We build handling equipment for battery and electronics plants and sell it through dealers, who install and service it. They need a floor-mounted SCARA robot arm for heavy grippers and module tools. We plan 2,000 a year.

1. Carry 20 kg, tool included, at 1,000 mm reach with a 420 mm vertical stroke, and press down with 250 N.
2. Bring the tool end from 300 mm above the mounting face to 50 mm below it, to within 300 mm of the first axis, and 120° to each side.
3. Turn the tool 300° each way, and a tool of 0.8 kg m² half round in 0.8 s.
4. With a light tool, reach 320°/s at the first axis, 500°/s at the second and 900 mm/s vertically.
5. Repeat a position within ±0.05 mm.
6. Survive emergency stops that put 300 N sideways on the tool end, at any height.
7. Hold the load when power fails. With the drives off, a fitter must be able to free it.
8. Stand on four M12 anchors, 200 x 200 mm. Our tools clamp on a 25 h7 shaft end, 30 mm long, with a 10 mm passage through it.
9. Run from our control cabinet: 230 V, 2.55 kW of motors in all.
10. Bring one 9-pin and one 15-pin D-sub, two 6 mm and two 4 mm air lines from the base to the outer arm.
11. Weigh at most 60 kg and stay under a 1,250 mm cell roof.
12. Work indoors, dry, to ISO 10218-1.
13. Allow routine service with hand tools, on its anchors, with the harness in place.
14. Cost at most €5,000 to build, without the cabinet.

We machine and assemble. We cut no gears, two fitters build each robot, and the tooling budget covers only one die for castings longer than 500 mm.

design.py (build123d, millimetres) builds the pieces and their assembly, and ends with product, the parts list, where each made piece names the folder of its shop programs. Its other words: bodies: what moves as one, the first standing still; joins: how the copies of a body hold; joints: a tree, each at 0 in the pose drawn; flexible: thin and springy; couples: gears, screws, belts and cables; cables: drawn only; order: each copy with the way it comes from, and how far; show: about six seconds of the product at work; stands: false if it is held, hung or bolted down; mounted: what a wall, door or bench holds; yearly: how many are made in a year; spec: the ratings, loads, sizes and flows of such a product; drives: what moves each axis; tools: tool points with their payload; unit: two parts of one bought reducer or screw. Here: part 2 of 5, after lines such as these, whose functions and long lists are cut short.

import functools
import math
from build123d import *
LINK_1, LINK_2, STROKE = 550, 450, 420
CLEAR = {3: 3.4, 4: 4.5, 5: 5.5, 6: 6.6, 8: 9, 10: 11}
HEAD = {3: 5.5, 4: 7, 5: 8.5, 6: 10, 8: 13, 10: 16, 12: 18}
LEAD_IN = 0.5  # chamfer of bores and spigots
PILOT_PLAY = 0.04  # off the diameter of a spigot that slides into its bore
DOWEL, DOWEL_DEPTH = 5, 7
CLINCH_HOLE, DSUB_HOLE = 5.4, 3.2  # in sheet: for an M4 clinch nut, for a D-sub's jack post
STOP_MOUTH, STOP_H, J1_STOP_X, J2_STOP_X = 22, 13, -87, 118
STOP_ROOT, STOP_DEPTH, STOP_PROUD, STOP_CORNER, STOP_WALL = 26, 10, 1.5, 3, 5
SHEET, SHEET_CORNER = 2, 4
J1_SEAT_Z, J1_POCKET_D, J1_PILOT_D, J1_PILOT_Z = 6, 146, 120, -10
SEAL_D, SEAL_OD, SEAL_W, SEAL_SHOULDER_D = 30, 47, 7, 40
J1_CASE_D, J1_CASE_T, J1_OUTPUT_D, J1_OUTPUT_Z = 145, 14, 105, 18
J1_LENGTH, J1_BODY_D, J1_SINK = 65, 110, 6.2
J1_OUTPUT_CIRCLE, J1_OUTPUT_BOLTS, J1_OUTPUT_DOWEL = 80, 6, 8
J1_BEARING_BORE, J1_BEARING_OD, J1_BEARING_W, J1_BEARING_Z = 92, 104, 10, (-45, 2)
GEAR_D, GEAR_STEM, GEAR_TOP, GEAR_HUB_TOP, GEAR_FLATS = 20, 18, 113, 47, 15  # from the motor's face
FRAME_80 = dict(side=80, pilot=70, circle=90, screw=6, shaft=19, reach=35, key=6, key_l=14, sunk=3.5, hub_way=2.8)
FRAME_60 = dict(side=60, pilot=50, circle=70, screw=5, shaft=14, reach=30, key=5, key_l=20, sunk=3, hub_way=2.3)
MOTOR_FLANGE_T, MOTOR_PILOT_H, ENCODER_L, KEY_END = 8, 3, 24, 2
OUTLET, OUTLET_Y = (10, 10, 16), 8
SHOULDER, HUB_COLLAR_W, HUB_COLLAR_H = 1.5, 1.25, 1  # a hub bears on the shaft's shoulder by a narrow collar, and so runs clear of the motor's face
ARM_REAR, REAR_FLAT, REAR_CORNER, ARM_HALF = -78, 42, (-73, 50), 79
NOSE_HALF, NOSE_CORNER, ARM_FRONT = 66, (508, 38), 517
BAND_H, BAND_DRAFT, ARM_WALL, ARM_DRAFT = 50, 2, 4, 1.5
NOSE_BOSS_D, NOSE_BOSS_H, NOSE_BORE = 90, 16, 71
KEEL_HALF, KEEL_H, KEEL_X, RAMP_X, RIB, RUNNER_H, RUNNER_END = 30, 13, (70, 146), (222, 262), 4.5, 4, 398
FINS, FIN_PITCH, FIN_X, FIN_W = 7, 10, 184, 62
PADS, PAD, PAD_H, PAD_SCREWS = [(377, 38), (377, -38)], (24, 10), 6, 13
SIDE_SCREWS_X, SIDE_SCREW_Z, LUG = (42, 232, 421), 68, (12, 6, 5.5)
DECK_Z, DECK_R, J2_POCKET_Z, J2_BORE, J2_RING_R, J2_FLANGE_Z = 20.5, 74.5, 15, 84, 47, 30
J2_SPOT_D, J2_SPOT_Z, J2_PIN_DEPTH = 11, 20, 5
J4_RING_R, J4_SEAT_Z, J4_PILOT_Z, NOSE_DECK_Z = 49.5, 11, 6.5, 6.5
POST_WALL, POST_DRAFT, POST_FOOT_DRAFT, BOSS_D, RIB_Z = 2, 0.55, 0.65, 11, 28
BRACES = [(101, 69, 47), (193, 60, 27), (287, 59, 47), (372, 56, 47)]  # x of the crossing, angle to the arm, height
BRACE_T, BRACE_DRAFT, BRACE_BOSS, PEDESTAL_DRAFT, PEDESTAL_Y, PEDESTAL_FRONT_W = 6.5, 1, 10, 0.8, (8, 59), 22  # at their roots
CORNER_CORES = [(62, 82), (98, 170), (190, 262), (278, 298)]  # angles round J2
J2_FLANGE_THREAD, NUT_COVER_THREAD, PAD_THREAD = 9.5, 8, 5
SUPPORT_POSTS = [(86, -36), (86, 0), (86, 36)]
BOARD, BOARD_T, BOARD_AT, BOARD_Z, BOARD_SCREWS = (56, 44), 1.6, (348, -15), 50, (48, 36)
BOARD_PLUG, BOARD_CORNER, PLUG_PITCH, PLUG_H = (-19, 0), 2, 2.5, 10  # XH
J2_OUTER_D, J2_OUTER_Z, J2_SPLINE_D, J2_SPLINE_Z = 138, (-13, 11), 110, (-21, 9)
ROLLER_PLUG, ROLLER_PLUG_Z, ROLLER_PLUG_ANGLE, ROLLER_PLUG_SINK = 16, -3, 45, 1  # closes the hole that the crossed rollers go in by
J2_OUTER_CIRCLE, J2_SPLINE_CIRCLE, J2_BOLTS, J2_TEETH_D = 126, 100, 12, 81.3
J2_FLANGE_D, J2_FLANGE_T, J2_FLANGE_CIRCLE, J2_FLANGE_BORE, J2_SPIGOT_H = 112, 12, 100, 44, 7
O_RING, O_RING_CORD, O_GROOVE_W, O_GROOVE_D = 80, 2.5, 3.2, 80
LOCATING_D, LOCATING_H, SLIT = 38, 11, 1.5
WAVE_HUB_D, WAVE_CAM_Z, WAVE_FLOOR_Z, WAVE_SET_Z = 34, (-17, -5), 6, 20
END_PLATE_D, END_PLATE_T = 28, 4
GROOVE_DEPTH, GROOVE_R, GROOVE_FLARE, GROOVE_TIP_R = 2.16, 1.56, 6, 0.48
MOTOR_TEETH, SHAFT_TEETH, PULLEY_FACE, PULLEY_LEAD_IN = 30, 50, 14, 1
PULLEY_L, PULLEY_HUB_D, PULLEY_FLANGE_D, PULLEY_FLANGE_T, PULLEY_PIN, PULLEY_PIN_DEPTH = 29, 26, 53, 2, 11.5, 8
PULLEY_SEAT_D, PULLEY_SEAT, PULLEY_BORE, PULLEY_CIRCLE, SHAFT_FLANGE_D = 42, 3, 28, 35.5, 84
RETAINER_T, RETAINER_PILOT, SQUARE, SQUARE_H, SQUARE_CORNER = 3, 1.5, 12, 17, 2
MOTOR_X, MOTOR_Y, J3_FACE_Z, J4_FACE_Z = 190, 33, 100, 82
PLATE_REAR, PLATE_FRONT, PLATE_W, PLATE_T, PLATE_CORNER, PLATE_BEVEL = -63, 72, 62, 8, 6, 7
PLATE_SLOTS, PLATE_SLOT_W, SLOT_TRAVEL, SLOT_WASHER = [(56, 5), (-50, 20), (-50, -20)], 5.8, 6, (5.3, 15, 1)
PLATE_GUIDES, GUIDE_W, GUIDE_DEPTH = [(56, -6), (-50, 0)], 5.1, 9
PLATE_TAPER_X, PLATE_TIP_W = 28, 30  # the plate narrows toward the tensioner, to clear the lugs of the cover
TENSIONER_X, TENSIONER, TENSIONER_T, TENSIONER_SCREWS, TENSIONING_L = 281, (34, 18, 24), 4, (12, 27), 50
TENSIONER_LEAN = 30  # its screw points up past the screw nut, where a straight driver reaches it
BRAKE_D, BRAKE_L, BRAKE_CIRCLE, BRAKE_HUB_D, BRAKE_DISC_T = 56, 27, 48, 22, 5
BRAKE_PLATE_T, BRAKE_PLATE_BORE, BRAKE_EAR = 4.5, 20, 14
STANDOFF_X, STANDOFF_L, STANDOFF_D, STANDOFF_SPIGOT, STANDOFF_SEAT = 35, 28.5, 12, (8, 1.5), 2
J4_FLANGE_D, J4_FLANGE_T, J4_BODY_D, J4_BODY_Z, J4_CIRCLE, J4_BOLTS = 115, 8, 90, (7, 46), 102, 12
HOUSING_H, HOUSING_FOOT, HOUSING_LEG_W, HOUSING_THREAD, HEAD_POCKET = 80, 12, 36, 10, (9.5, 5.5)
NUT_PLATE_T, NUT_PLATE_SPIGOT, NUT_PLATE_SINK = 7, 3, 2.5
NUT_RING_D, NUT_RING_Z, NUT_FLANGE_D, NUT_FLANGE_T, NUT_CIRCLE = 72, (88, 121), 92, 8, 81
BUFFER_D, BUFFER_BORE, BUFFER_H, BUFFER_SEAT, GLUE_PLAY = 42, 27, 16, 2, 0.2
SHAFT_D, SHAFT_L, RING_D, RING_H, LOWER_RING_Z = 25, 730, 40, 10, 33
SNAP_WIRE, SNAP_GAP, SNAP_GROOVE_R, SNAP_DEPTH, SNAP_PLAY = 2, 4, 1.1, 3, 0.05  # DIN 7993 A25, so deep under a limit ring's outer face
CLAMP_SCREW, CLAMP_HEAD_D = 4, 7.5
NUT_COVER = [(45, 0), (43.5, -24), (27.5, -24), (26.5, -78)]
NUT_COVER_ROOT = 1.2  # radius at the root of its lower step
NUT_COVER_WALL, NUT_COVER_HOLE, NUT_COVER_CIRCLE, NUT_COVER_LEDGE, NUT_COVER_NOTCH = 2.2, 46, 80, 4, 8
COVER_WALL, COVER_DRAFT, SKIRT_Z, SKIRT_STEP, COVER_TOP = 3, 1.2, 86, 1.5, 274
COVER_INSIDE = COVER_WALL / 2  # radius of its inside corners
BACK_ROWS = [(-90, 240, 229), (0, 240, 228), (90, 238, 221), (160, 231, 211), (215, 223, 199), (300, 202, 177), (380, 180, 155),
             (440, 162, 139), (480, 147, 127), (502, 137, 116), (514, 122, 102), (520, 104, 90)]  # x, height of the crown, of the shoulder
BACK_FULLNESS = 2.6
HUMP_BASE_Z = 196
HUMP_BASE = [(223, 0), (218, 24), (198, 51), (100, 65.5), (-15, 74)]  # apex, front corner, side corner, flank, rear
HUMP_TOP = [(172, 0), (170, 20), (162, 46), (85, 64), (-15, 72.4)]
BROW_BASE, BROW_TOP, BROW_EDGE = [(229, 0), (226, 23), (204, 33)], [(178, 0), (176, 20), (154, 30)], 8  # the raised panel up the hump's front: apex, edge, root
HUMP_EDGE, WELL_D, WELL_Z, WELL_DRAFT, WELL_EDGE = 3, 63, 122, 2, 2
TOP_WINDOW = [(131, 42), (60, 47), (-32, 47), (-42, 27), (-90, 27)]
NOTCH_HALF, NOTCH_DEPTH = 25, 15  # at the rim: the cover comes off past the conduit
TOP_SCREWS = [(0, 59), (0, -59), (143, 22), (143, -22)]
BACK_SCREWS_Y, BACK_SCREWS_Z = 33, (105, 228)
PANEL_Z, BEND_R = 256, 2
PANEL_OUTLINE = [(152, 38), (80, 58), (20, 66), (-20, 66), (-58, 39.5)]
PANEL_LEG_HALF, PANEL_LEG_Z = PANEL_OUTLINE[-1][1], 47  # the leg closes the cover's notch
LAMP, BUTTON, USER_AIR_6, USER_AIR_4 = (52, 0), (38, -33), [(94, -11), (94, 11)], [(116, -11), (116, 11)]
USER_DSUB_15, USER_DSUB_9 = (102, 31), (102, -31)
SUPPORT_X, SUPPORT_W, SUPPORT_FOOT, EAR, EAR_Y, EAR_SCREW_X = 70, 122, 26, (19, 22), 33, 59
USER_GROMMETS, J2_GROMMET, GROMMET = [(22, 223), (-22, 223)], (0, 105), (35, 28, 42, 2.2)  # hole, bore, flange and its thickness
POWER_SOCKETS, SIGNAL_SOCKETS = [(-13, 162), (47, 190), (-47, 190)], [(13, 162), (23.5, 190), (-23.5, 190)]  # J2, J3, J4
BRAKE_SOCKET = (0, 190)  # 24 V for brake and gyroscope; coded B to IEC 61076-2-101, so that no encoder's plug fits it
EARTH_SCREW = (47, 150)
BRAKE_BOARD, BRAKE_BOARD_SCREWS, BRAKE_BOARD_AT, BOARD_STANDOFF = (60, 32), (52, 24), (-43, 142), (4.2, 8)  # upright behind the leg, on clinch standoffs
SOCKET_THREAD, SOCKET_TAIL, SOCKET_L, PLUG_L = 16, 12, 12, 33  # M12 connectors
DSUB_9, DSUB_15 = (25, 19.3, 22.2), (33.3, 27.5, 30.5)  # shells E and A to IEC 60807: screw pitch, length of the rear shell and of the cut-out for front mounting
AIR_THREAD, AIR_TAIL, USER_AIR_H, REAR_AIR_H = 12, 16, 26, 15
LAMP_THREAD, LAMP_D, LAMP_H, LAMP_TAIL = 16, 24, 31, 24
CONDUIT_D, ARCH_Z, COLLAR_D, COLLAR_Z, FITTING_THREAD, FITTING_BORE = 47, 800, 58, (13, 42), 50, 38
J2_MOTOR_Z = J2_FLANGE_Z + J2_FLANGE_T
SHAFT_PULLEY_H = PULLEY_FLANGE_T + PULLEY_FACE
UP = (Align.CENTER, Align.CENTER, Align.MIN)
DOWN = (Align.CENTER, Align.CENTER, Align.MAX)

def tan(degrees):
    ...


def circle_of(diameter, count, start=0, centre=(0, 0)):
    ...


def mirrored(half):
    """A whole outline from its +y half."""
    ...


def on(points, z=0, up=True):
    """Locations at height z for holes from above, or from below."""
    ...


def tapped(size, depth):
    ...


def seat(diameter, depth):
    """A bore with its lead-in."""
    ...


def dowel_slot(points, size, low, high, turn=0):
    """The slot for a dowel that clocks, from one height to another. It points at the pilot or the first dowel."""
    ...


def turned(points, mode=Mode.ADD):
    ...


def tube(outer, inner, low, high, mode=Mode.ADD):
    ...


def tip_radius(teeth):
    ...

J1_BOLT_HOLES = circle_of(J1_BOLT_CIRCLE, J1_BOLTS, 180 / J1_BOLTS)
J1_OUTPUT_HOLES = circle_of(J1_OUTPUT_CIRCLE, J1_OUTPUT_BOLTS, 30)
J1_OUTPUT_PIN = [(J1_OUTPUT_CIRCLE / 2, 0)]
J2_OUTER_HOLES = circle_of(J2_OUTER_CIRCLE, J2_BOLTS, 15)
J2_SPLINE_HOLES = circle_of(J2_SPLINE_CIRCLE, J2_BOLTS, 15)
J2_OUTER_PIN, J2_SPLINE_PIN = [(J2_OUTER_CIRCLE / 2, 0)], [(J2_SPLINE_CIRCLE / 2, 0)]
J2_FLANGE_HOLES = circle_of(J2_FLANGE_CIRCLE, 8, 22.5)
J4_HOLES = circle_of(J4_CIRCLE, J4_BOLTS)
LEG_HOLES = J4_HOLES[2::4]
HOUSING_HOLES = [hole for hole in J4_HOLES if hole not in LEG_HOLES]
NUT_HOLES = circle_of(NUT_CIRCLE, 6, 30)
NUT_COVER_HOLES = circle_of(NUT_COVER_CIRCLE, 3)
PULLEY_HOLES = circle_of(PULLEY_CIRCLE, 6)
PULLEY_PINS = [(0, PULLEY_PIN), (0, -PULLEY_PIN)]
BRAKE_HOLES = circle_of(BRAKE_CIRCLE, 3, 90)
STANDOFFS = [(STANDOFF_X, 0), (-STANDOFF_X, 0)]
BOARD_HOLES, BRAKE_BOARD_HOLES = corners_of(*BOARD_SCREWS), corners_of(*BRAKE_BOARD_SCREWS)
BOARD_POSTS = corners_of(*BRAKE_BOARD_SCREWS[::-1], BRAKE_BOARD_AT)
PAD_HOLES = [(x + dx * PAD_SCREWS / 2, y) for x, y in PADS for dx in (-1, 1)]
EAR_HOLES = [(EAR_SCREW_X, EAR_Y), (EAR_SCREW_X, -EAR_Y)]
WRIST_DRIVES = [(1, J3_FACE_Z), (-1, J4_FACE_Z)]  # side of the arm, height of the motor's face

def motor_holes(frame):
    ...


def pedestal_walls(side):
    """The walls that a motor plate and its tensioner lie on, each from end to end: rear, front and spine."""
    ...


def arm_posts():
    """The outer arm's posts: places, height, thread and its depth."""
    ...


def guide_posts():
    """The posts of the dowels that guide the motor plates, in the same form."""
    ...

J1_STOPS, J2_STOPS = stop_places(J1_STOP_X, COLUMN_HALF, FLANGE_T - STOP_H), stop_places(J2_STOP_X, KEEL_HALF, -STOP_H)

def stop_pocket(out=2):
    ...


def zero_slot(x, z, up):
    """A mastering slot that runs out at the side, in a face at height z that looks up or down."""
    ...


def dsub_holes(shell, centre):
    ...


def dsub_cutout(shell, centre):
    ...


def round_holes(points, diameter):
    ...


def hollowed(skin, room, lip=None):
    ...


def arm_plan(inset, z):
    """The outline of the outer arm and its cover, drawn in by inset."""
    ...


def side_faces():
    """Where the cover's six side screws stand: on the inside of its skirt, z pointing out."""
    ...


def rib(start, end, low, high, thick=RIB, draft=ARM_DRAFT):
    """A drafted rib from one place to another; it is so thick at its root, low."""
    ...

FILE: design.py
@functools.cache
def outer_arm_room():
    """The inside of the outer arm's tub, above its floor, deck and nose seat."""
    with BuildPart() as room:
        extrude(arm_plan(ARM_WALL, BAND_H), amount=ARM_WALL - BAND_H, taper=ARM_DRAFT)
        with BuildSketch(Plane.XY.offset(DECK_Z)):
            Circle(DECK_R)
            with Locations((SIDE_SCREWS_X[0] - 100, 0)):
                Rectangle(200, 200)
            for first, last in CORNER_CORES:  # the corners round the deck are cored out
                Polygon((0, 0), circle_of(200, 1, first)[0], circle_of(200, 1, last)[0], align=None, mode=Mode.SUBTRACT)
            Circle(DECK_R - 3)
        extrude(amount=-DECK_Z, taper=-ARM_DRAFT, mode=Mode.SUBTRACT)
        x, angle, _ = BRACES[-1]
        with BuildSketch(Plane.XY.offset(NOSE_DECK_Z)):  # a deck ties the J4 seat to the walls and the last brace, and carries the tool's moment
            Polygon(*mirrored([(x, 0), (x + ARM_HALF / tan(angle), ARM_HALF), (ARM_FRONT, ARM_HALF)]), align=None)
        extrude(amount=-NOSE_DECK_Z, mode=Mode.SUBTRACT)
    return room.part


def outer_arm_braces():
    """Crossed ribs from wall to wall, with a boss at each crossing. They keep the open tub from twisting when a lowered tool is swung."""
    with BuildPart() as braces:
        for x, angle, top in BRACES:
            for side in (1, -1):
                with BuildSketch(Plane.XY.offset(ARM_WALL)):
                    with Locations((x, 0)):
                        Rectangle(3 * ARM_HALF, BRACE_T, rotation=side * angle)
                extrude(amount=top - ARM_WALL, taper=BRACE_DRAFT)
            with Locations((x, 0, ARM_WALL)):
                Cone(BRACE_BOSS / 2, BRACE_BOSS / 2 - (top - ARM_WALL) * tan(BRACE_DRAFT), top - ARM_WALL, align=UP)
        x = MOTOR_X + PLATE_SLOTS[1][0]  # the rear walls of both pedestals stand on one cross rib
        rib((x, -ARM_HALF), (x, ARM_HALF), ARM_WALL, BRACES[0][2], BRACE_T, PEDESTAL_DRAFT)
        extrude(arm_plan(ARM_WALL / 2, BAND_H), amount=-BAND_H, taper=BAND_DRAFT, mode=Mode.INTERSECT)
    return braces.part


@functools.cache
def outer_arm_casting(stock):
    """The outer arm with so much left on its seats, before any hole is drilled."""
    with BuildPart() as arm:
        extrude(arm_plan(0, BAND_H), amount=-BAND_H, taper=BAND_DRAFT)
        add(outer_arm_room(), mode=Mode.SUBTRACT)
        with Locations((LINK_2, 0, 0)):
            Cone(NOSE_BOSS_D / 2, NOSE_BOSS_D / 2 + 0.6, NOSE_BOSS_H, align=DOWN)
        for x, ring, holes, low, high in ((0, J2_RING_R, J2_FLANGE_HOLES, DECK_Z, J2_FLANGE_Z), (LINK_2, J4_RING_R, at_shaft(J4_HOLES), ARM_WALL, J4_SEAT_Z)):
            rise = high + stock - low  # ring and bosses under the J2 motor flange and the J4 reducer, with cored leads for the tap drill
            with Locations((x, 0, low)):
                Cone(ring + 0.4, ring, rise, align=UP)
            with on(holes, low):
                Cone(BOSS_D / 2 + 0.4, BOSS_D / 2, rise, align=UP)
            with on(holes, high + stock):
                Cone(1.4, 1.9, rise + 0.5, align=DOWN, mode=Mode.SUBTRACT)
        for places, top, size, _ in arm_posts() + guide_posts():
            tip = size / 2 + POST_WALL - stock * tan(POST_DRAFT)
            knee = min(RIB_Z + 1, top - 2)  # the foot, which the ribs tie, has more draft
            neck = tip + (top + stock - knee) * tan(POST_DRAFT)
            with on(places, ARM_WALL):
                Cone(neck + (knee - ARM_WALL) * tan(POST_FOOT_DRAFT), neck, knee - ARM_WALL, align=UP)
            with on(places, knee):
                Cone(neck, tip, top + stock - knee, align=UP)
        rib((DECK_R, 0), (BRACES[0][0], 0), ARM_WALL, RIB_Z)
        for side, face_z in WRIST_DRIVES:  # pedestals, which carry the wrist motors and lead their heat to the fins
            for ends in pedestal_walls(side):
                rib(*ends, ARM_WALL, face_z - PLATE_T + stock, BRACE_T, PEDESTAL_DRAFT)
        add(outer_arm_braces())
        for face in side_faces():  # lugs for the cover's screws
            ends = []
            for fall in (0, SIDE_SCREW_Z + LUG[2] - ARM_WALL + 1):
                half, thick = LUG[0] / 2 + fall * tan(POST_DRAFT), LUG[1] + fall * tan(POST_DRAFT + COVER_DRAFT)
                ends.append(Wire.make_polygon([face.from_local_coords((x, LUG[2] - fall, z)) for x, z in ((-half, 0), (half, 0), (half, -thick), (-half, -thick))]))
            add(Solid.make_loft(ends, ruled=True))
        for y in (KEEL_HALF - RIB / 2, RIB / 2 - KEEL_HALF):  # keel and ramps
            rib((KEEL_X[0], y), (KEEL_X[1] - RIB / 2, y), 0, -KEEL_H)
            rib((RAMP_X[0], y), (RAMP_X[1], y), 0, -KEEL_H)
        with BuildSketch(*[stop * Pos(0, 0, STOP_H) for stop in J2_STOPS]):  # a block round each stop pad, and webs from one to the other
            Rectangle(STOP_ROOT + 2 * STOP_WALL, STOP_DEPTH + STOP_WALL, align=(Align.CENTER, Align.MAX))
        extrude(amount=-KEEL_H, taper=ARM_DRAFT)
        for x in (J2_STOP_X - STOP_MOUTH / 4, J2_STOP_X + STOP_MOUTH / 4):
            rib((x, STOP_DEPTH + STOP_WALL - KEEL_HALF), (x, KEEL_HALF - STOP_DEPTH - STOP_WALL), 0, 0.5 - KEEL_H)
        with BuildSketch(*[stop * Pos(0, 0, STOP_H) for stop in J2_STOPS]):
            add(stop_pocket())
        extrude(amount=-KEEL_H, taper=-ARM_DRAFT, mode=Mode.SUBTRACT)
        with BuildSketch(Plane.XZ):
            Polygon((RAMP_X[0] + 8, -KEEL_H), (RAMP_X[1] + 4, -KEEL_H), (RAMP_X[1] + 4, 0), (RAMP_X[1], 0), align=None)
        extrude(amount=KEEL_HALF + 1, both=True, mode=Mode.SUBTRACT)
        for y in (KEEL_HALF - RIB / 2, RIB / 2 - KEEL_HALF):  # runners from the keel to the J4 seat
            rib((KEEL_X[1] - RIB, y), (RUNNER_END, y), 0, -RUNNER_H, RIB - 0.5)
        for k in range(FINS):
            x = FIN_X + (k - (FINS - 1) / 2) * FIN_PITCH
            rib((x, -FIN_W / 2), (x, FIN_W / 2), 0, -KEEL_H)
        with BuildSketch():
            with Locations(*PADS):
                SlotOverall(*PAD)
        extrude(amount=-PAD_H, taper=2 * ARM_DRAFT)
        r = J2_OUTER_D / 2 - 0.3  # the seats are cored, with draft
        turned([(0, 0), (r, 0), (r - 0.3, J2_POCKET_Z - 0.5), (0, J2_POCKET_Z - 0.5)], Mode.SUBTRACT)
        with Locations((0, 0, J2_POCKET_Z - 1)):
            Cone(J2_BORE / 2 - 1.1, J2_BORE / 2 - 0.5, J2_FLANGE_Z - J2_POCKET_Z + 2, align=UP, mode=Mode.SUBTRACT)
        with Locations((LINK_2, 0, -NOSE_BOSS_H)):
            Cone(NOSE_BORE / 2, NOSE_BORE / 2 + 0.9, NOSE_BOSS_H + J4_SEAT_Z, align=UP, mode=Mode.SUBTRACT)
        with Locations((LINK_2, 0, J4_PILOT_Z + 0.5)):
            Cone(J4_BODY_D / 2 - 0.8, J4_BODY_D / 2 - 0.5, J4_SEAT_Z - J4_PILOT_Z + 0.5, align=UP, mode=Mode.SUBTRACT)
    return arm.part


def at_shaft(points):
    return [(LINK_2 + x, y) for x, y in points]


def make_outer_arm():
    with BuildPart() as arm:
        add(outer_arm_casting(0))
        with on([(0, 0)], 0, up=False):
            seat(J2_OUTER_D, J2_POCKET_Z)
        with Locations((0, 0, J2_FLANGE_Z)):
            seat(J2_BORE, J2_FLANGE_Z)
        with on(J2_OUTER_HOLES, DECK_Z):
            CounterBoreHole(CLEAR[5] / 2, J2_SPOT_D / 2, DECK_Z - J2_SPOT_Z, DECK_Z)
        dowel_slot(J2_OUTER_PIN, DOWEL, J2_POCKET_Z, DECK_Z)
        with on(J2_FLANGE_HOLES, J2_FLANGE_Z):
            tapped(5, J2_FLANGE_THREAD)
        with Locations((LINK_2, 0, J4_SEAT_Z)):
            seat(J4_BODY_D, J4_SEAT_Z - J4_PILOT_Z)
        with on(at_shaft(J4_HOLES), J4_SEAT_Z):
            Hole(5 / 2, J4_SEAT_Z)
        with on(at_shaft(NUT_COVER_HOLES), -NOSE_BOSS_H, up=False):
            tapped(4, NUT_COVER_THREAD)
        with on(PAD_HOLES, -PAD_H, up=False):
            tapped(4, PAD_THREAD)
        for places, top, size, depth in arm_posts():
            with on(places, top):
                tapped(size, depth)
        for places, top, size, depth in guide_posts():
            with on(places, top):
                Hole(size / 2, depth)
        with Locations(*side_faces()):
            Hole(4 / 2, LUG[1] + 1)
        zero_slot(0, 0, up=False)
    return arm.part


def make_j2_motor_flange():
    r, spigot, groove = J2_FLANGE_D / 2, (J2_BORE - PILOT_PLAY) / 2, -(J2_SPIGOT_H - O_GROOVE_W) / 2
    pilot, bore, top, c = FRAME_80["pilot"] / 2, J2_FLANGE_BORE / 2, J2_FLANGE_T, LEAD_IN
    with BuildPart() as flange:
        turned([(bore, -J2_SPIGOT_H), (spigot - c, -J2_SPIGOT_H), (spigot, c - J2_SPIGOT_H), (spigot, 0), (r - c, 0), (r, c), (r, top - c), (r - c, top),
                (pilot + c, top), (pilot, top - c), (pilot, top - MOTOR_PILOT_H - 1), (bore, top - MOTOR_PILOT_H - 1)])
        tube(J2_BORE, O_GROOVE_D, groove - O_GROOVE_W, groove, Mode.SUBTRACT)
        with on(J2_FLANGE_HOLES, top):
            Hole(CLEAR[5] / 2, top)
        with on(motor_holes(FRAME_80), top):
            Hole(6 / 2, top)
    return flange.part


def clamp_screw(bore, outer):
    """How far from the axis a clamp ring's screw lies, and how far from the slit its head bears."""
    return (bore + outer) / 4 + 0.25, CLAMP_SCREW + 2


def collar_profile(bore, top):
    """From the end of a hub's collar down to the hub's face."""
    return [(bore / 2 + HUB_COLLAR_W, top), (bore / 2 + HUB_COLLAR_W, top - HUB_COLLAR_H)]


def snap_seat():
    """A limit ring's recess, from its outer face: it hoops the snap ring in its groove, and bears on it by a cone of 45 degrees."""
    r, hoop, cone = SHAFT_D / 2, SNAP_WIRE / 2 + SNAP_PLAY, RING_H - SNAP_DEPTH - SNAP_WIRE / math.sqrt(2)
    return [(r + hoop + LEAD_IN, RING_H), (r + hoop, RING_H - LEAD_IN), (r + hoop, cone + hoop), (r, cone)]


def ring_mouth(bore, top):
    return [(bore / 2 + LEAD_IN, top), (bore / 2, top - LEAD_IN)]


def clamp_ring(bore, outer, height, mouth, collar=False):
    r, c, top = bore / 2, LEAD_IN, height + HUB_COLLAR_H * collar
    x, head = clamp_screw(bore, outer)
    with BuildPart() as ring:
        turned([(r, c), *reversed(mouth), *collar_profile(bore, top) * collar, (outer / 2 - c, height), (outer / 2, height - c), (outer / 2, c), (outer / 2 - c, 0), (r + c, 0)])
        Box(outer, SLIT, top, align=(Align.MIN, Align.CENTER, Align.MIN), mode=Mode.SUBTRACT)
        with Locations(Plane((x, head, height / 2), z_dir=(0, 1, 0))):
            Cylinder(CLAMP_HEAD_D / 2, outer, align=UP, mode=Mode.SUBTRACT)
            Cylinder(CLEAR[CLAMP_SCREW] / 2, head, align=DOWN, mode=Mode.SUBTRACT)
            Cylinder(CLAMP_SCREW / 2, outer, align=DOWN, mode=Mode.SUBTRACT)
    return ring.part


LOCATING_MOUTH = ring_mouth(FRAME_80["shaft"], LOCATING_H + HUB_COLLAR_H)


def make_locating_ring():
    return clamp_ring(FRAME_80["shaft"], LOCATING_D, LOCATING_H, LOCATING_MOUTH, collar=True)


def make_limit_ring():
    return clamp_ring(SHAFT_D, RING_D, RING_H, snap_seat())


def make_shaft_buffer():
    """Lies on the screw nut, and catches the upper limit ring."""
    with BuildPart() as buffer:
        tube(BUFFER_D, BUFFER_BORE, 0, BUFFER_H)
    return buffer.part


def make_generator_end_plate():
    r, c = END_PLATE_D / 2, LEAD_IN
    with BuildPart() as plate:
        turned([(CLEAR[6] / 2, 0), (r, 0), (r, END_PLATE_T - c), (r - c, END_PLATE_T), (CLEAR[6] / 2, END_PLATE_T)])
    return plate.part


def motor_plate_outline():
    with BuildSketch() as outline:
        Polygon(*mirrored([(PLATE_FRONT, PLATE_TIP_W / 2), (PLATE_TAPER_X, PLATE_W / 2), (PLATE_REAR, PLATE_W / 2)]), align=None)
        fillet(outline.vertices(), PLATE_CORNER)
        for slots, width in ((PLATE_SLOTS, PLATE_SLOT_W), (PLATE_GUIDES, GUIDE_W)):
            with Locations(*slots):
                SlotCenterToCenter(SLOT_TRAVEL, width, mode=Mode.SUBTRACT)
    return outline.sketch


def tensioning_point():
    """The middle of the bevel on a motor plate's tip, with z along the screw that pushes there."""
    lean = math.radians(TENSIONER_LEAN)
    return Plane((PLATE_FRONT - PLATE_BEVEL / 2 * math.tan(lean), 0, -PLATE_BEVEL / 2), x_dir=(0, 1, 0), z_dir=(math.cos(lean), 0, math.sin(lean)))


def tensioner_hole():
    """Where that screw leaves the tensioner's leg, on the side of its head."""
    point = Plane(tensioning_point().origin + Vector(MOTOR_X - TENSIONER_X, 0, PLATE_T), x_dir=(0, 1, 0), z_dir=tensioning_point().z_dir)
    return point.offset(TENSIONER_T - point.origin.dot(point.z_dir))


def make_motor_plate():
    with BuildPart() as plate:
        extrude(motor_plate_outline(), amount=-PLATE_T)
        split(bisect_by=tensioning_point(), keep=Keep.BOTTOM)
        seat(FRAME_60["pilot"], PLATE_T)
        with on(motor_holes(FRAME_60)):
            Hole(5 / 2)
        with on(STANDOFFS, -PLATE_T, up=False):
            CounterBoreHole(4 / 2, STANDOFF_SPIGOT[0] / 2, STANDOFF_SEAT)
    return plate.part


def make_tensioner():
    length, width, height = TENSIONER
    t, (across, _, up) = TENSIONER_T, tensioning_point().z_dir
    corner, end = (t * tan(45 - TENSIONER_LEAN / 2), t), (-height * up, height * across)
    with BuildPart() as bracket:
        with BuildSketch(Plane.XZ) as side:
            Polygon((0, 0), (length, 0), (length, t), corner, (end[0] + t * across, end[1] + t * up), end, align=None)
            fillet(side.vertices().sort_by_distance((0, 0, 0))[0], 2 * t)
            fillet(side.vertices().sort_by_distance(corner)[0], t)
        extrude(amount=width / 2, both=True)
        with on([(x, 0) for x in TENSIONER_SCREWS], t):
            Hole(CLEAR[4] / 2, t)
        with Locations(tensioner_hole()):
            Hole(8 / 2, t)
    return bracket.part


def pulley_teeth(teeth):
    """The toothed outline of a pulley: round-bottomed grooves with flared flanks and rounded tips."""
    tip, flare = tip_radius(teeth), math.radians(GROOVE_FLARE)
    flank = (GROOVE_R - GROOVE_DEPTH - GROOVE_R * math.sin(flare), GROOVE_R * math.cos(flare))
    with BuildSketch() as groove:
        with BuildLine():
            ThreePointArc(flank, (-GROOVE_DEPTH, 0), (flank[0], -flank[1]))
            Polyline(*mirrored([flank, (flank[0] + GROOVE_DEPTH, flank[1] + GROOVE_DEPTH * math.tan(flare))]))
        make_face()
    with BuildSketch() as outline:
        Circle(tip)
        with PolarLocations(tip, teeth):
            add(groove.sketch, mode=Mode.SUBTRACT)
        fillet(outline.vertices().filter_by(lambda v: math.hypot(v.X, v.Y) > tip - 0.01), GROOVE_TIP_R)
    return outline.sketch


def make_motor_pulley():
    r, hub, c = FRAME_60["shaft"] / 2, PULLEY_HUB_D / 2, LEAD_IN
    flange, face = PULLEY_FACE + PULLEY_FLANGE_T, PULLEY_L - HUB_COLLAR_H
    with BuildPart() as pulley:
        extrude(pulley_teeth(MOTOR_TEETH), amount=PULLEY_FACE)
        turned([(0, PULLEY_FACE), (PULLEY_FLANGE_D / 2, PULLEY_FACE), (PULLEY_FLANGE_D / 2, flange), (hub, flange),
                (hub, face - c), (hub - c, face), *reversed(collar_profile(2 * r, PULLEY_L)), (0, PULLEY_L)])
        for z, up in ((0, False), (PULLEY_L, True)):
            with on([(0, 0)], z, up):
                seat(2 * r, PULLEY_L)
        Box(r + FRAME_60["hub_way"], FRAME_60["key"], PULLEY_L, align=(Align.MIN, Align.CENTER, Align.MIN), mode=Mode.SUBTRACT)
        with on(PULLEY_PINS, 0, up=False):
            Hole(3 / 2, PULLEY_PIN_DEPTH)
    return pulley.part


def make_shaft_pulley():
    """Its flange lies under the belt. It has a seat in each face: J4's stands on its reducer, J3's hangs under its nut."""
    tip, top, c = tip_radius(SHAFT_TEETH), SHAFT_PULLEY_H, PULLEY_LEAD_IN
    with BuildPart() as pulley:
        extrude(pulley_teeth(SHAFT_TEETH), amount=top)
        Cylinder(SHAFT_FLANGE_D / 2, PULLEY_FLANGE_T, align=UP)
        turned([(tip - 2 * c, top + c), (tip + c, top - 2 * c), (tip + c, top + c)], Mode.SUBTRACT)
        for z, up in ((0, False), (top, True)):
            with on([(0, 0)], z, up):
                seat(PULLEY_SEAT_D, PULLEY_SEAT)
        Hole(PULLEY_BORE / 2)
        with on(PULLEY_HOLES, top):
            Hole(CLEAR[3] / 2)
    return pulley.part


def retainer_profile():
    """The disc that holds a motor pulley on its shaft and is its lower flange."""
    r, pilot, c = PULLEY_FLANGE_D / 2, (FRAME_60["shaft"] - PILOT_PLAY) / 2, LEAD_IN
    return [(CLEAR[5] / 2, -RETAINER_T), (r, -RETAINER_T), (r, -c), (r - c, 0), (pilot, 0), (pilot, RETAINER_PILOT - c), (pilot - c, RETAINER_PILOT), (CLEAR[5] / 2, RETAINER_PILOT)]


def make_pulley_end_plate():
    with BuildPart() as plate:
        turned(retainer_profile())
    return plate.part


def make_brake_hub():
    with BuildPart() as hub:
        turned(retainer_profile())
        with BuildSketch(Plane.XY.offset(-RETAINER_T)):
            RectangleRounded(SQUARE, SQUARE, SQUARE_CORNER)
            Circle(CLEAR[5] / 2, mode=Mode.SUBTRACT)
        extrude(amount=-SQUARE_H)
        with on(PULLEY_PINS):
            Hole(3 / 2, RETAINER_T)
    return hub.part


def brake_plate_outline():
    with BuildSketch() as outline:
        Circle(BRAKE_D / 2 + 1)
        SlotCenterToCenter(2 * STANDOFF_X, BRAKE_EAR)
        fillet(outline.vertices().filter_by(lambda v: abs(v.Y) > 1 and abs(v.X) < STANDOFF_X - 1), 3)
        Circle(BRAKE_PLATE_BORE / 2, mode=Mode.SUBTRACT)
    return outline.sketch


def make_brake_plate():
    """Its underside, ground and dry, is the brake's counter-face."""
    with BuildPart() as plate:
        extrude(brake_plate_outline(), amount=BRAKE_PLATE_T)
        with on(STANDOFFS, BRAKE_PLATE_T):
            CounterBoreHole(CLEAR[4] / 2, STANDOFF_SPIGOT[0] / 2, STANDOFF_SEAT)
        with on(BRAKE_HOLES, BRAKE_PLATE_T):
            Hole(3 / 2)
    return plate.part


def standoff_end():
    """From the end of a brake standoff's spigot to its rim, with the shoulder at 0."""
    r, h, c = (STANDOFF_SPIGOT[0] - PILOT_PLAY) / 2, STANDOFF_SPIGOT[1], LEAD_IN
    return [(r - c, h), (r, h - c), (r, 0), (STANDOFF_D / 2, 0)]


def make_brake_standoff():
    """Its spigots centre the brake plate under the motor."""
    half = [(CLEAR[4] / 2, STANDOFF_SPIGOT[1]), *standoff_end()]
    with BuildPart() as standoff:
        turned([(r, STANDOFF_L + z) for r, z in half] + [(r, -z) for r, z in reversed(half)])
    return standoff.part


def make_nut_housing():
    """Its one bore takes the J4 reducer below and the nut plate above, and so sets both nuts in line. The belts pass between its legs."""
    with BuildPart() as housing:
        Cylinder(J4_FLANGE_D / 2, HOUSING_H, align=UP)
        for z, up in ((0, False), (HOUSING_H, True)):
            with on([(0, 0)], z, up):
                seat(J4_BODY_D, HOUSING_H)
        with BuildSketch(Plane.XY.offset(HOUSING_FOOT)):
            Circle(J4_FLANGE_D / 2 + 1)
            for x, y in LEG_HOLES:
                with Locations((x, y)):
                    Rectangle(J4_FLANGE_D - J4_BODY_D, HOUSING_LEG_W, rotation=math.degrees(math.atan2(y, x)), mode=Mode.SUBTRACT)
        extrude(amount=HOUSING_H, mode=Mode.SUBTRACT)
        with on(HOUSING_HOLES, HOUSING_FOOT):
            Hole(CLEAR[5] / 2, HOUSING_FOOT)
        with on(LEG_HOLES, 0, up=False):  # over the heads of the reducer's first three screws, which clock it
            Hole(HEAD_POCKET[0] / 2, HEAD_POCKET[1])
        with on(LEG_HOLES, HOUSING_H):
            tapped(5, HOUSING_THREAD)
    return housing.part


def make_nut_plate():
    r, bore, spigot, t, low, c = J4_FLANGE_D / 2, NUT_RING_D / 2, (J4_BODY_D - PILOT_PLAY) / 2, NUT_PLATE_T, -NUT_PLATE_SPIGOT, LEAD_IN
    with BuildPart() as plate:
        turned([(bore, low), (spigot - c, low), (spigot, low + c), (spigot, 0), (r, 0), (r, t - c), (r - c, t), (bore + c, t), (bore, t - c)])
        with on(LEG_HOLES, t):
            CounterBoreHole(CLEAR[5] / 2, HEAD_POCKET[0] / 2, NUT_PLATE_SINK)
        with on(NUT_HOLES, t):
            Hole(5 / 2)
    return plate.part


def support_leg():
    """The front face of the cable support's leg, seen from the tool."""
    return Plane((SUPPORT_X + SHEET, 0, 0), x_dir=(0, 1, 0), z_dir=(1, 0, 0))


def make_cable_support():
    x, t, low, high = SUPPORT_X, SHEET, BAND_H, PANEL_Z
    with BuildPart() as support:
        with BuildSketch(Plane.XZ) as side:
            Polygon((x, low), (x + SUPPORT_FOOT, low), (x + SUPPORT_FOOT, low + t), (x + t, low + t), (x + t, high), (x - EAR[0], high), (x - EAR[0], high - t), (x, high - t), align=None)
            for corner, radius in (((x, low), BEND_R + t), ((x + t, high), BEND_R + t), ((x + t, low + t), BEND_R), ((x, high - t), BEND_R)):
                fillet(side.vertices().sort_by_distance(corner)[0], radius)
        extrude(amount=SUPPORT_W / 2, both=True)
        with BuildSketch(Plane.XY.offset(high)):  # only two ears reach the top
            with Locations((x, 0)):
                Rectangle(3 * EAR[0], SUPPORT_W)
                with Locations((0, EAR_Y), (0, -EAR_Y)):
                    Rectangle(3 * EAR[0], EAR[1], mode=Mode.SUBTRACT)
        extrude(amount=-4 * t, mode=Mode.SUBTRACT)
        with BuildSketch(support_leg()):
            with Locations(*USER_GROMMETS, J2_GROMMET):
                Circle(GROMMET[0] / 2)
            with Locations(*POWER_SOCKETS, *SIGNAL_SOCKETS, BRAKE_SOCKET):
                Circle(SOCKET_THREAD / 2 + 0.2)
            with Locations(EARTH_SCREW):
                Circle(4 / 2)
            with Locations(*BOARD_POSTS):
                Circle(BOARD_STANDOFF[0] / 2)
        extrude(amount=-t, mode=Mode.SUBTRACT)
        with on(SUPPORT_POSTS, low + t):
            Hole(CLEAR[4] / 2, t)
        with on(EAR_HOLES, high):
            Hole(CLINCH_HOLE / 2, t)
    return support.part


def cover_inset(z):
    """How far the main cover's outside lies within the arm's outline, above the skirt."""
    return SKIRT_STEP + (z - BAND_H) * tan(COVER_DRAFT)

def cover_back(z):
    """The inside of the cover's flat rear wall at height z, seen from behind."""
    return Plane((ARM_REAR + cover_inset(z) + COVER_WALL, 0, z), x_dir=(0, -1, 0), z_dir=(-1, 0, tan(COVER_DRAFT)))


def back_screws():
    return [cover_back(z).location * Pos(y, 0) for z in BACK_SCREWS_Z for y in (-BACK_SCREWS_Y, BACK_SCREWS_Y)]


USER_DSUB_HOLES = dsub_holes(DSUB_9, USER_DSUB_9) + dsub_holes(DSUB_15, USER_DSUB_15)


def make_user_panel():
    t, top, front = SHEET, PANEL_Z + SHEET, PANEL_OUTLINE[-1][0]
    outer = [(cover_back(z).origin.X, z) for z in (top, PANEL_LEG_Z, PANEL_Z)]
    with BuildPart() as panel:
        with BuildSketch(Plane.XZ) as side:
            Polygon((front, top), outer[0], outer[1], (outer[1][0] + t, PANEL_LEG_Z), (outer[2][0] + t, PANEL_Z), (front, PANEL_Z), align=None)
            fillet(side.vertices().sort_by_distance(outer[0])[0], BEND_R + t)
            fillet(side.vertices().sort_by_distance((outer[2][0] + t, PANEL_Z))[0], BEND_R)
        extrude(amount=PANEL_LEG_HALF, both=True)
        with BuildSketch(Plane.XY.offset(PANEL_Z)) as plan:
            Polygon(*mirrored(PANEL_OUTLINE), align=None)
            fillet(plan.vertices().filter_by(lambda v: v.X > front), SHEET_CORNER)
            Circle(FITTING_THREAD / 2 + 0.3, mode=Mode.SUBTRACT)
            round_holes([LAMP, BUTTON], LAMP_THREAD + 0.4)
            round_holes(USER_AIR_6 + USER_AIR_4, AIR_THREAD + 0.4)
            dsub_cutout(DSUB_9, USER_DSUB_9)
            dsub_cutout(DSUB_15, USER_DSUB_15)
            round_holes(USER_DSUB_HOLES, DSUB_HOLE)
            round_holes(TOP_SCREWS, CLINCH_HOLE)
            round_holes(EAR_HOLES, CLEAR[4])
        extrude(amount=t)
        with Locations(*back_screws()):
            Hole(CLINCH_HOLE / 2, t + 1)
    return panel.part


def bare_board(size, holes):
    with BuildPart() as board:
        with BuildSketch():
            RectangleRounded(*size, BOARD_CORNER)
            round_holes(holes, 3.2)
        extrude(amount=BOARD_T)
    return board.part


def make_gyroscope_board():
    return bare_board(BOARD, BOARD_HOLES)


def make_brake_board():
    """Shares out the control cable, keeps the brake's two feeds apart by diodes, and carries the coil's suppressor."""
    return bare_board(BRAKE_BOARD, BRAKE_BOARD_HOLES)


# Covers of the outer arm

def sloping_back(wall):
    """The crowned back that falls from the hump to the nose, or the same so much further in."""
    sections = []
    for k, (x, crown, shoulder) in enumerate(BACK_ROWS):
        before, after = BACK_ROWS[max(k - 1, 0)], BACK_ROWS[min(k + 1, len(BACK_ROWS) - 1)]
        slope = math.atan2(before[1] - after[1], after[0] - before[0])
        half = ARM_HALF - max(x, 0) * (ARM_HALF - NOSE_HALF) / LINK_2 - cover_inset(shoulder)
        points = []
        for share in (-1.12, -1, -0.8, -0.5, 0, 0.5, 0.8, 1, 1.12):
            fall = (crown - shoulder) * abs(share) ** BACK_FULLNESS
            across = BACK_FULLNESS * (crown - shoulder) * abs(share) ** (BACK_FULLNESS - 1) / half
            points.append(Vector(x - wall * math.sin(slope), share * half, crown - fall - wall * math.hypot(1, across) * math.cos(slope)))
        feet = [Vector(p.X, p.Y, BAND_H - 10) for p in (points[-1], points[0])]
        sides = [Edge.make_line(a, b) for a, b in zip([points[-1], *feet], [*feet, points[0]])]
        sections.append(Wire([Edge.make_spline(points, parameters=[-1.12, -1, -0.8, -0.5, 0, 0.5, 0.8, 1, 1.12]), *sides]))
    return Solid.make_loft(sections)


def hump_plan(points, z, inset):
    apex, front, corner, flank, rear = points
    with BuildSketch(Plane.XY.offset(z)) as plan:
        with BuildLine():
            ThreePointArc((front[0], -front[1]), apex, front)
            for side in (1, -1):
                Line((front[0], side * front[1]), (corner[0], side * corner[1]))
                ThreePointArc(*[(x, side * y) for x, y in (corner, flank, rear)])
            Polyline(*mirrored([rear, (ARM_REAR - 10, rear[1])]))
        make_face()
        if inset:
            offset(amount=-inset, kind=Kind.INTERSECTION)
        fillet(plan.vertices().filter_by(lambda v: v.X > flank[0]), 10 - inset)
    return plan.sketch


def brow(wall):
    """The raised panel up the hump's front, or the same so much further in."""
    with BuildPart() as panel:
        for (apex, edge, root), z, inset in ((BROW_BASE, HUMP_BASE_Z - wall / 4, wall), (BROW_TOP, COVER_TOP - wall, wall * 0.8)):
            with BuildSketch(Plane.XY.offset(z)):
                with BuildLine():
                    ThreePointArc((edge[0], -edge[1]), apex, edge)
                    Polyline(*mirrored([edge, root]))
                make_face()
                if inset:
                    offset(amount=-inset, kind=Kind.INTERSECTION)
        loft(ruled=True)
        fillet(panel.edges().group_by(Axis.Z)[-1].sort_by(Axis.X)[-1], BROW_EDGE - wall)
    return panel.part


def hump(wall):
    """The hump over the J2 motor with its raised panel, or the same so much further in."""
    with BuildPart() as body:
        loft([hump_plan(HUMP_BASE, HUMP_BASE_Z - wall / 4, wall), hump_plan(HUMP_TOP, COVER_TOP - wall, wall * 0.8)], ruled=True)
        add(brow(wall))
        if not wall:
            fillet(body.edges(Select.LAST).filter_by(GeomType.BSPLINE).sort_by(SortBy.LENGTH)[-2:], COVER_INSIDE)  # the creases beside the raised panel
            fillet(body.faces().sort_by(Axis.Z)[-1].edges().filter_by(lambda e: e.center().X > 0 and abs(e.center().Y) > BROW_TOP[1][1]), HUMP_EDGE)
    return body.part


def within_cover_walls(wall, top):
    """What lies of a body within the cover's upright walls and stepped skirt, or within the same so much further in."""
    step = SKIRT_Z + SKIRT_STEP - wall / 2
    levels = [(BAND_H, SKIRT_STEP), (step - SKIRT_STEP, SKIRT_STEP), (step, 0), (COVER_TOP + 1, 0)]
    with BuildPart() as body:
        loft([arm_plan(cover_inset(z) - out + wall, z) for z, out in levels], ruled=True)
        add(top, mode=Mode.INTERSECT)
    return body.part


def top_window(grow):
    with BuildSketch(Plane.XY.offset(PANEL_Z + SHEET)) as window:
        Polygon(*mirrored(TOP_WINDOW), align=None)
        fillet(window.vertices().filter_by(lambda v: v.X > ARM_REAR), 8)
        if grow:
            offset(amount=grow)
    return window.sketch


def cover_notch():
    """The notch down the main cover's rear wall."""
    half, top = TOP_WINDOW[-1][1], PANEL_Z + SHEET
    with BuildSketch(Plane.YZ.offset(ARM_REAR)) as notch:
        Polygon((NOTCH_HALF, BAND_H), (half, top), (-half, top), (-NOTCH_HALF, BAND_H), align=None)
    return notch.sketch


@functools.cache
def main_cover_bodies():
    """Skin and room of the main cover."""
    panel, depth = PANEL_Z + SHEET, COVER_TOP - PANEL_Z
    well = COVER_TOP - WELL_Z
    with BuildPart() as top:
        add(hump(0))
        add(sloping_back(0))
        x, y = HUMP_BASE[3]
        fillet([top.edges().sort_by_distance((x, side * y, BACK_ROWS[2][2]))[0] for side in (1, -1)], COVER_INSIDE)  # the hump's foot, from both flanks round its front
    with BuildPart() as skin:
        add(within_cover_walls(0, top.part))
        extrude(top_window(0), amount=depth, taper=-WELL_DRAFT, mode=Mode.SUBTRACT)
        extrude(cover_notch(), amount=NOTCH_DEPTH, mode=Mode.SUBTRACT)
        with Locations((LINK_2, 0, WELL_Z)):
            Cone(WELL_D / 2, WELL_D / 2 + well * tan(WELL_DRAFT), well, align=UP, mode=Mode.SUBTRACT)
        fillet(skin.edges(Select.LAST).filter_by(GeomType.BSPLINE).filter_by(lambda e: e.center().X > LINK_2 - WELL_D), WELL_EDGE)
        with on(TOP_SCREWS, panel):
            Cone(CLEAR[4] / 2, CLEAR[4] / 2 + 0.2, depth, align=UP, mode=Mode.SUBTRACT)
    with BuildPart() as room:
        add(within_cover_walls(COVER_WALL, sloping_back(COVER_WALL)))
        fillet(room.faces().sort_by(Axis.Z)[-1].edges(), COVER_INSIDE)  # the shoulder
        add(within_cover_walls(COVER_WALL, hump(COVER_WALL)))
        extrude(top_window(COVER_WALL - 0.5), amount=depth, taper=-WELL_DRAFT, mode=Mode.SUBTRACT)
        with Locations((LINK_2, 0, WELL_Z)):
            r = WELL_D / 2 + COVER_WALL - 0.5
            Cone(r, r + well * tan(WELL_DRAFT), well, align=UP, mode=Mode.SUBTRACT)
        fillet(room.edges(Select.LAST).filter_by(GeomType.BSPLINE), COVER_INSIDE)  # the root of the well
        with on(TOP_SCREWS, panel):
            Cone(4.2, 4.6, depth, align=UP, mode=Mode.SUBTRACT)
        ceiling = room.faces().sort_by(Axis.Z)[-1].edges().sort_by(Axis.X)[:-1]  # its foremost edge is round already
        uprights = room.edges().filter_by_position(Axis.Z, panel + 1, COVER_TOP - COVER_WALL - 1).sort_by(Axis.X)[:2]  # where the window's wall meets the rear wall
        fillet(ceiling + uprights, COVER_INSIDE)
    return skin.part, room.part


def cover_screws():
    """The screws through the main cover's upright walls, where their heads bear."""
    return [place * Pos(0, 0, COVER_WALL) for place in [face.location for face in side_faces()] + back_screws()]


def make_main_cover():
    with BuildPart() as cover:
        add(hollowed(*main_cover_bodies()))
        with Locations(*cover_screws()):
            Cylinder(CLEAR[4] / 2, 2 * COVER_WALL + 2, mode=Mode.SUBTRACT)
    return cover.part


def nut_cover_bodies():
    """Skin and room of the spline nut cover."""
    bodies = []
    for wall in (0, NUT_COVER_WALL):
        profile = [(r - wall, z + wall * bool(z)) for r, z in NUT_COVER]
        with BuildPart() as body:
            with BuildSketch(Plane.XZ) as side:
                Polygon((0, 0), *profile, (0, profile[-1][1]), align=None)
                fillet(side.vertices().sort_by_distance(profile[1])[0], 4 - wall)
                fillet(side.vertices().sort_by_distance(profile[2])[0], NUT_COVER_ROOT + wall)
                fillet(side.vertices().sort_by_distance(profile[3])[0], 1)
            revolve(axis=Axis.Z)
            with BuildSketch(Plane.XY.offset(0 if wall else -NUT_COVER_LEDGE)):
                with PolarLocations(NUT_COVER_CIRCLE / 2 + 5, 3):
                    SlotCenterToCenter(10, NUT_COVER_NOTCH + 1.6 * wall)
            extrude(amount=NUT_COVER[1][1] - 1, taper=-1, mode=Mode.SUBTRACT)
            if not wall:
                with on(NUT_COVER_HOLES):
                    Hole(CLEAR[4] / 2, NUT_COVER_LEDGE)
                with Locations((0, 0, NUT_COVER[-1][1])):
                    Cone(NUT_COVER_HOLE / 2 + 0.2, NUT_COVER_HOLE / 2, 2 * NUT_COVER_WALL, align=UP, mode=Mode.SUBTRACT)
        bodies.append(body.part)
    return bodies


def make_spline_nut_cover():
    return hollowed(*nut_cover_bodies())


# Bought units

def hexagon(flats, low, high, mode=Mode.ADD):
    with BuildSketch(Plane.XY.offset(low)) as outline:
        RegularPolygon(flats / 2, 6, major_radius=False)
    extrude(outline.sketch, amount=high - low, mode=mode)


def make_motor_case(frame, length, brake=0):
    side, back, core = frame["side"], ENCODER_L - length, 0.55 * frame["side"]
    with BuildPart() as case:
        with BuildSketch():
            RectangleRounded(side, side, frame["screw"])
        extrude(amount=back)
        with BuildSketch(Plane.XY.offset(-MOTOR_FLANGE_T)):  # channels down the corners for screws and key
            with PolarLocations(frame["circle"] / 2 + 10, 4, start_angle=45):
                SlotCenterToCenter(20, HEAD[frame["screw"]] + 3)
        extrude(amount=-length, mode=Mode.SUBTRACT)
        r = (frame["pilot"] - PILOT_PLAY) / 2
        turned([(0, 0), (r, 0), (r, MOTOR_PILOT_H - LEAD_IN), (r - LEAD_IN, MOTOR_PILOT_H), (0, MOTOR_PILOT_H)])
        with on([(-(side + OUTLET[0]) / 2, y) for y in (-OUTLET_Y, OUTLET_Y)], back + brake + 2):
            Box(*OUTLET, align=UP)
        tube(core + 1, 0, back + 9, -13, Mode.SUBTRACT)
        tube(frame["shaft"] + 2 * SHOULDER + 0.08, 0, back, MOTOR_PILOT_H, Mode.SUBTRACT)
        with on(motor_holes(frame)):
            Hole(CLEAR[frame["screw"]] / 2, MOTOR_FLANGE_T)
    return case.part


def key_seat(frame):
    """The floor of the keyway in a motor's shaft."""
    return Plane((frame["shaft"] / 2 - frame["sunk"], 0, frame["reach"] - KEY_END - frame["key_l"] / 2), x_dir=(0, 0, 1), z_dir=(1, 0, 0))


def make_motor_rotor(frame, length):
    r, journal, core, back, tip = frame["shaft"] / 2, frame["shaft"] / 2 + SHOULDER, 0.275 * frame["side"], ENCODER_L - length, frame["reach"]
    with BuildPart() as rotor:
        turned([(0, back - 12), (4, back - 12), (4, back), (journal, back), (journal, back + 9.05), (core, back + 9.05), (core, -13.05), (journal, -13.05),
                (journal, MOTOR_PILOT_H), (r, MOTOR_PILOT_H), (r, tip - LEAD_IN), (r - LEAD_IN, tip), (0, tip)])
        with BuildSketch(key_seat(frame)):
            SlotOverall(frame["key_l"], frame["key"])
        extrude(amount=frame["key"], mode=Mode.SUBTRACT)
        with Locations((0, 0, tip)):
            Hole(frame["screw"] / 2, 15)
    return rotor.part


def make_motor_encoder(frame, length):
    r, back = 0.43 * frame["side"] - 1, ENCODER_L - length
    with BuildPart() as cap:
        turned([(0, -length), (r - 3, -length), (r, 3 - length), (r, back), (r - 4, back), (r - 4, back - 14), (0, back - 14)])
    return cap.part


def make_key(frame):
    with BuildPart() as key:
        with BuildSketch():
            SlotOverall(frame["key_l"], frame["key"])
        extrude(amount=frame["key"])
    return key.part


def hub_keyway(frame, low, high):
    with Locations((0, 0, low)):
        Box(frame["shaft"] / 2 + frame["hub_way"], frame["key"], high - low, align=(Align.MIN, Align.CENTER, Align.MIN), mode=Mode.SUBTRACT)


def make_j1_reducer_case():
    low, pilot, race = J1_OUTPUT_Z - J1_LENGTH, (J1_PILOT_D - PILOT_PLAY) / 2, J1_BEARING_OD / 2
    lower, upper = J1_BEARING_Z
    with BuildPart() as case:
        turned([(race, low), (J1_BODY_D / 2, low), (J1_BODY_D / 2, -15), (pilot - 1, -15), (pilot, -14), (pilot, 0), (J1_CASE_D / 2, 0), (J1_CASE_D / 2, J1_CASE_T),
                (J1_OUTPUT_D / 2 + 0.5, J1_CASE_T), (J1_OUTPUT_D / 2 + 0.5, upper + J1_BEARING_W), (race, upper + J1_BEARING_W), (race, upper),
                (J1_BEARING_BORE / 2 + 1, upper), (J1_BEARING_BORE / 2 + 1, lower + J1_BEARING_W), (race, lower + J1_BEARING_W)])
        with on(J1_BOLT_HOLES, J1_CASE_T):
            CounterBoreHole(CLEAR[6] / 2, HEAD[6] / 2 + 0.3, J1_SINK, J1_CASE_T)
    return case.part


def make_j1_main_bearing():
    with BuildPart() as bearing:
        tube(J1_BEARING_OD, J1_BEARING_BORE, 0, J1_BEARING_W)
    return bearing.part


def make_j1_reducer_output():
    low, r, core, shoulder = J1_OUTPUT_Z - J1_LENGTH, (J1_OUTPUT_D - PILOT_PLAY) / 2, J1_BEARING_BORE / 2 - 0.03, J1_BEARING_Z[1] + J1_BEARING_W + 0.05
    bore, hold = GEAR_D / 2 + 0.5, J1_BEARING_Z[0] - 0.05
    with BuildPart() as carrier:
        turned([(bore, low), (core + 4, low), (core + 4, hold), (core, hold), (core, shoulder), (r, shoulder), (r, J1_OUTPUT_Z - LEAD_IN), (r - LEAD_IN, J1_OUTPUT_Z), (bore, J1_OUTPUT_Z)])
        with on(J1_OUTPUT_HOLES, J1_OUTPUT_Z):
            Hole(10 / 2, 19)
        with on(J1_OUTPUT_PIN, J1_OUTPUT_Z):
            Hole(J1_OUTPUT_DOWEL / 2, 10)
    return carrier.part


def make_j1_input_gear():
    bore, reach, hub, stem = FRAME_80["shaft"] / 2, FRAME_80["reach"], SEAL_D / 2, GEAR_STEM / 2
    with BuildPart() as gear:
        turned([(bore, 6), (hub, 6), (hub, GEAR_HUB_TOP - 1.5), (hub - 1, GEAR_HUB_TOP), (stem, GEAR_HUB_TOP), (stem, GEAR_TOP - 12), (GEAR_D / 2, GEAR_TOP - 12),
                (GEAR_D / 2, GEAR_TOP), (CLEAR[6] / 2, GEAR_TOP), (CLEAR[6] / 2, reach), (bore, reach)])
        hub_keyway(FRAME_80, 6, reach)
        with on([(0, y * (GEAR_FLATS + 4) / 2) for y in (-1, 1)], GEAR_HUB_TOP + 5):  # wrench flats
            Box(GEAR_STEM, 4, 10, align=UP, mode=Mode.SUBTRACT)
    return gear.part


def make_shaft_seal():
    r, h, w = SEAL_D / 2, (SEAL_OD - SEAL_D) / 2, SEAL_W
    ring = [(0.93, 0), (1, 0.1), (1, 0.9), (0.93, 1), (0.76, 1), (0.72, 0.95), (0.72, 0.28)]
    lip = [(0.3, 0.28), (0.25, 0.42), (0.3, 0.56), (0.36, 0.88), (0.23, 0.95), (0, 0.72), (0.205, 0.28), (0.22, 0)]
    with BuildPart() as seal:
        turned([(r + a * h, b * w) for a, b in ring] + [(r + a * w, b * w) for a, b in lip])
    return seal.part


def roller_track(size, mode):
    r, z = J2_SPLINE_D / 2, sum(J2_OUTER_Z) / 2
    turned([(r - size, z), (r, z - size), (r + size, z), (r, z + size)], mode)


def make_j2_circular_spline():
    low, high = J2_SPLINE_Z
    r, teeth = (J2_SPLINE_D - PILOT_PLAY) / 2, J2_TEETH_D / 2 + 0.05
    with BuildPart() as ring:
        turned([(teeth, low), (r - LEAD_IN, low), (r, low + LEAD_IN), (r, high), (teeth + 2, high), (teeth + 2, WAVE_CAM_Z[1] + 1), (teeth, WAVE_CAM_Z[1] + 1)])
        roller_track(3.55, Mode.SUBTRACT)
        with on(J2_SPLINE_HOLES, low, up=False):
            Hole(5 / 2, 12)
        with on(J2_SPLINE_PIN, low, up=False):
            Hole(DOWEL / 2, DOWEL_DEPTH)
    return ring.part


def make_j2_rollers():
    with BuildPart() as rollers:
        roller_track(3.5, Mode.ADD)
    return rollers.part


def make_j2_bearing_ring():
    with BuildPart() as ring:
        tube(J2_OUTER_D - PILOT_PLAY, J2_SPLINE_D + 0.4, *J2_OUTER_Z)
        roller_track(3.5, Mode.SUBTRACT)
        with Locations(Rot(0, 0, ROLLER_PLUG_ANGLE) * Pos(J2_OUTER_D / 2, 0, ROLLER_PLUG_Z)):
            Box(2 * ROLLER_PLUG_SINK, ROLLER_PLUG, ROLLER_PLUG, mode=Mode.SUBTRACT)
        with on(J2_OUTER_HOLES, J2_OUTER_Z[1]):
            Hole(5 / 2, 12)
        with on(J2_OUTER_PIN, J2_OUTER_Z[1]):
            Hole(DOWEL / 2, J2_PIN_DEPTH)
    return ring.part


def make_j2_flexspline():
    r, rim, low, top = J2_TEETH_D / 2, (J2_OUTER_D - PILOT_PLAY) / 2, WAVE_CAM_Z[0] - 1, J2_POCKET_Z
    with BuildPart() as hat:
        turned([(r - 1, low), (r, low), (r, top - 2), (J2_SPLINE_D / 2, top - 2), (J2_SPLINE_D / 2, J2_OUTER_Z[1]), (rim, J2_OUTER_Z[1]), (rim, top - LEAD_IN),
                (rim - LEAD_IN, top), (J2_SPLINE_D / 2, top), (J2_SPLINE_D / 2, top - 1), (r - 1, top - 1)])
        with on(J2_OUTER_HOLES, top):
            Hole(CLEAR[5] / 2, top - J2_OUTER_Z[1])
        with on(J2_OUTER_PIN, top):
            Hole(DOWEL / 2, top - J2_OUTER_Z[1])
    return hat.part


WAVE_TOP = J2_MOTOR_Z - MOTOR_PILOT_H - HUB_COLLAR_H - LOCATING_H
WAVE_SET_SCREWS = [Plane((0, 0, WAVE_SET_Z), z_dir=way) for way in ((0, 1, 0), (-1, 0, 0))]


def make_j2_wave_generator():
    (low, high), r, bore, hub = WAVE_CAM_Z, J2_TEETH_D / 2 - 1.05, FRAME_80["shaft"] / 2, WAVE_HUB_D / 2
    with BuildPart() as generator:
        turned([(END_PLATE_D / 2 + 1, low), (r - LEAD_IN, low), (r, low + LEAD_IN), (r, high), (hub + 4, high), (hub + 4, WAVE_FLOOR_Z + 4), (hub, WAVE_FLOOR_Z + 4),
                (hub, WAVE_TOP), (bore, WAVE_TOP), (bore, WAVE_FLOOR_Z), (END_PLATE_D / 2 + 1, WAVE_FLOOR_Z)])
        hub_keyway(FRAME_80, WAVE_FLOOR_Z, WAVE_TOP)
        with Locations(*WAVE_SET_SCREWS):
            Cylinder(4 / 2, WAVE_HUB_D, align=UP, mode=Mode.SUBTRACT)
    return generator.part


def make_o_ring():
    with BuildPart() as ring:
        Torus((O_RING + O_RING_CORD) / 2, O_RING_CORD / 2)
    return ring.part


def make_j4_reducer_housing():
    (low, high), r, neck = J4_BODY_Z, (J4_BODY_D - PILOT_PLAY) / 2, PULLEY_SEAT_D / 2 + 0.03
    with BuildPart() as housing:
        turned([(38, low), (r - LEAD_IN, low), (r, low + LEAD_IN), (r, J4_SEAT_Z), (J4_FLANGE_D / 2, J4_SEAT_Z), (J4_FLANGE_D / 2, J4_SEAT_Z + J4_FLANGE_T),
                (r, J4_SEAT_Z + J4_FLANGE_T), (r, high - 1), (r - 1, high), (neck, high), (neck, high - 3), (32, high - 3), (32, 22), (41, 22), (41, 10), (38, 10)])
        with on(J4_HOLES, J4_SEAT_Z + J4_FLANGE_T):
            Hole(CLEAR[5] / 2, J4_FLANGE_T)
    return housing.part
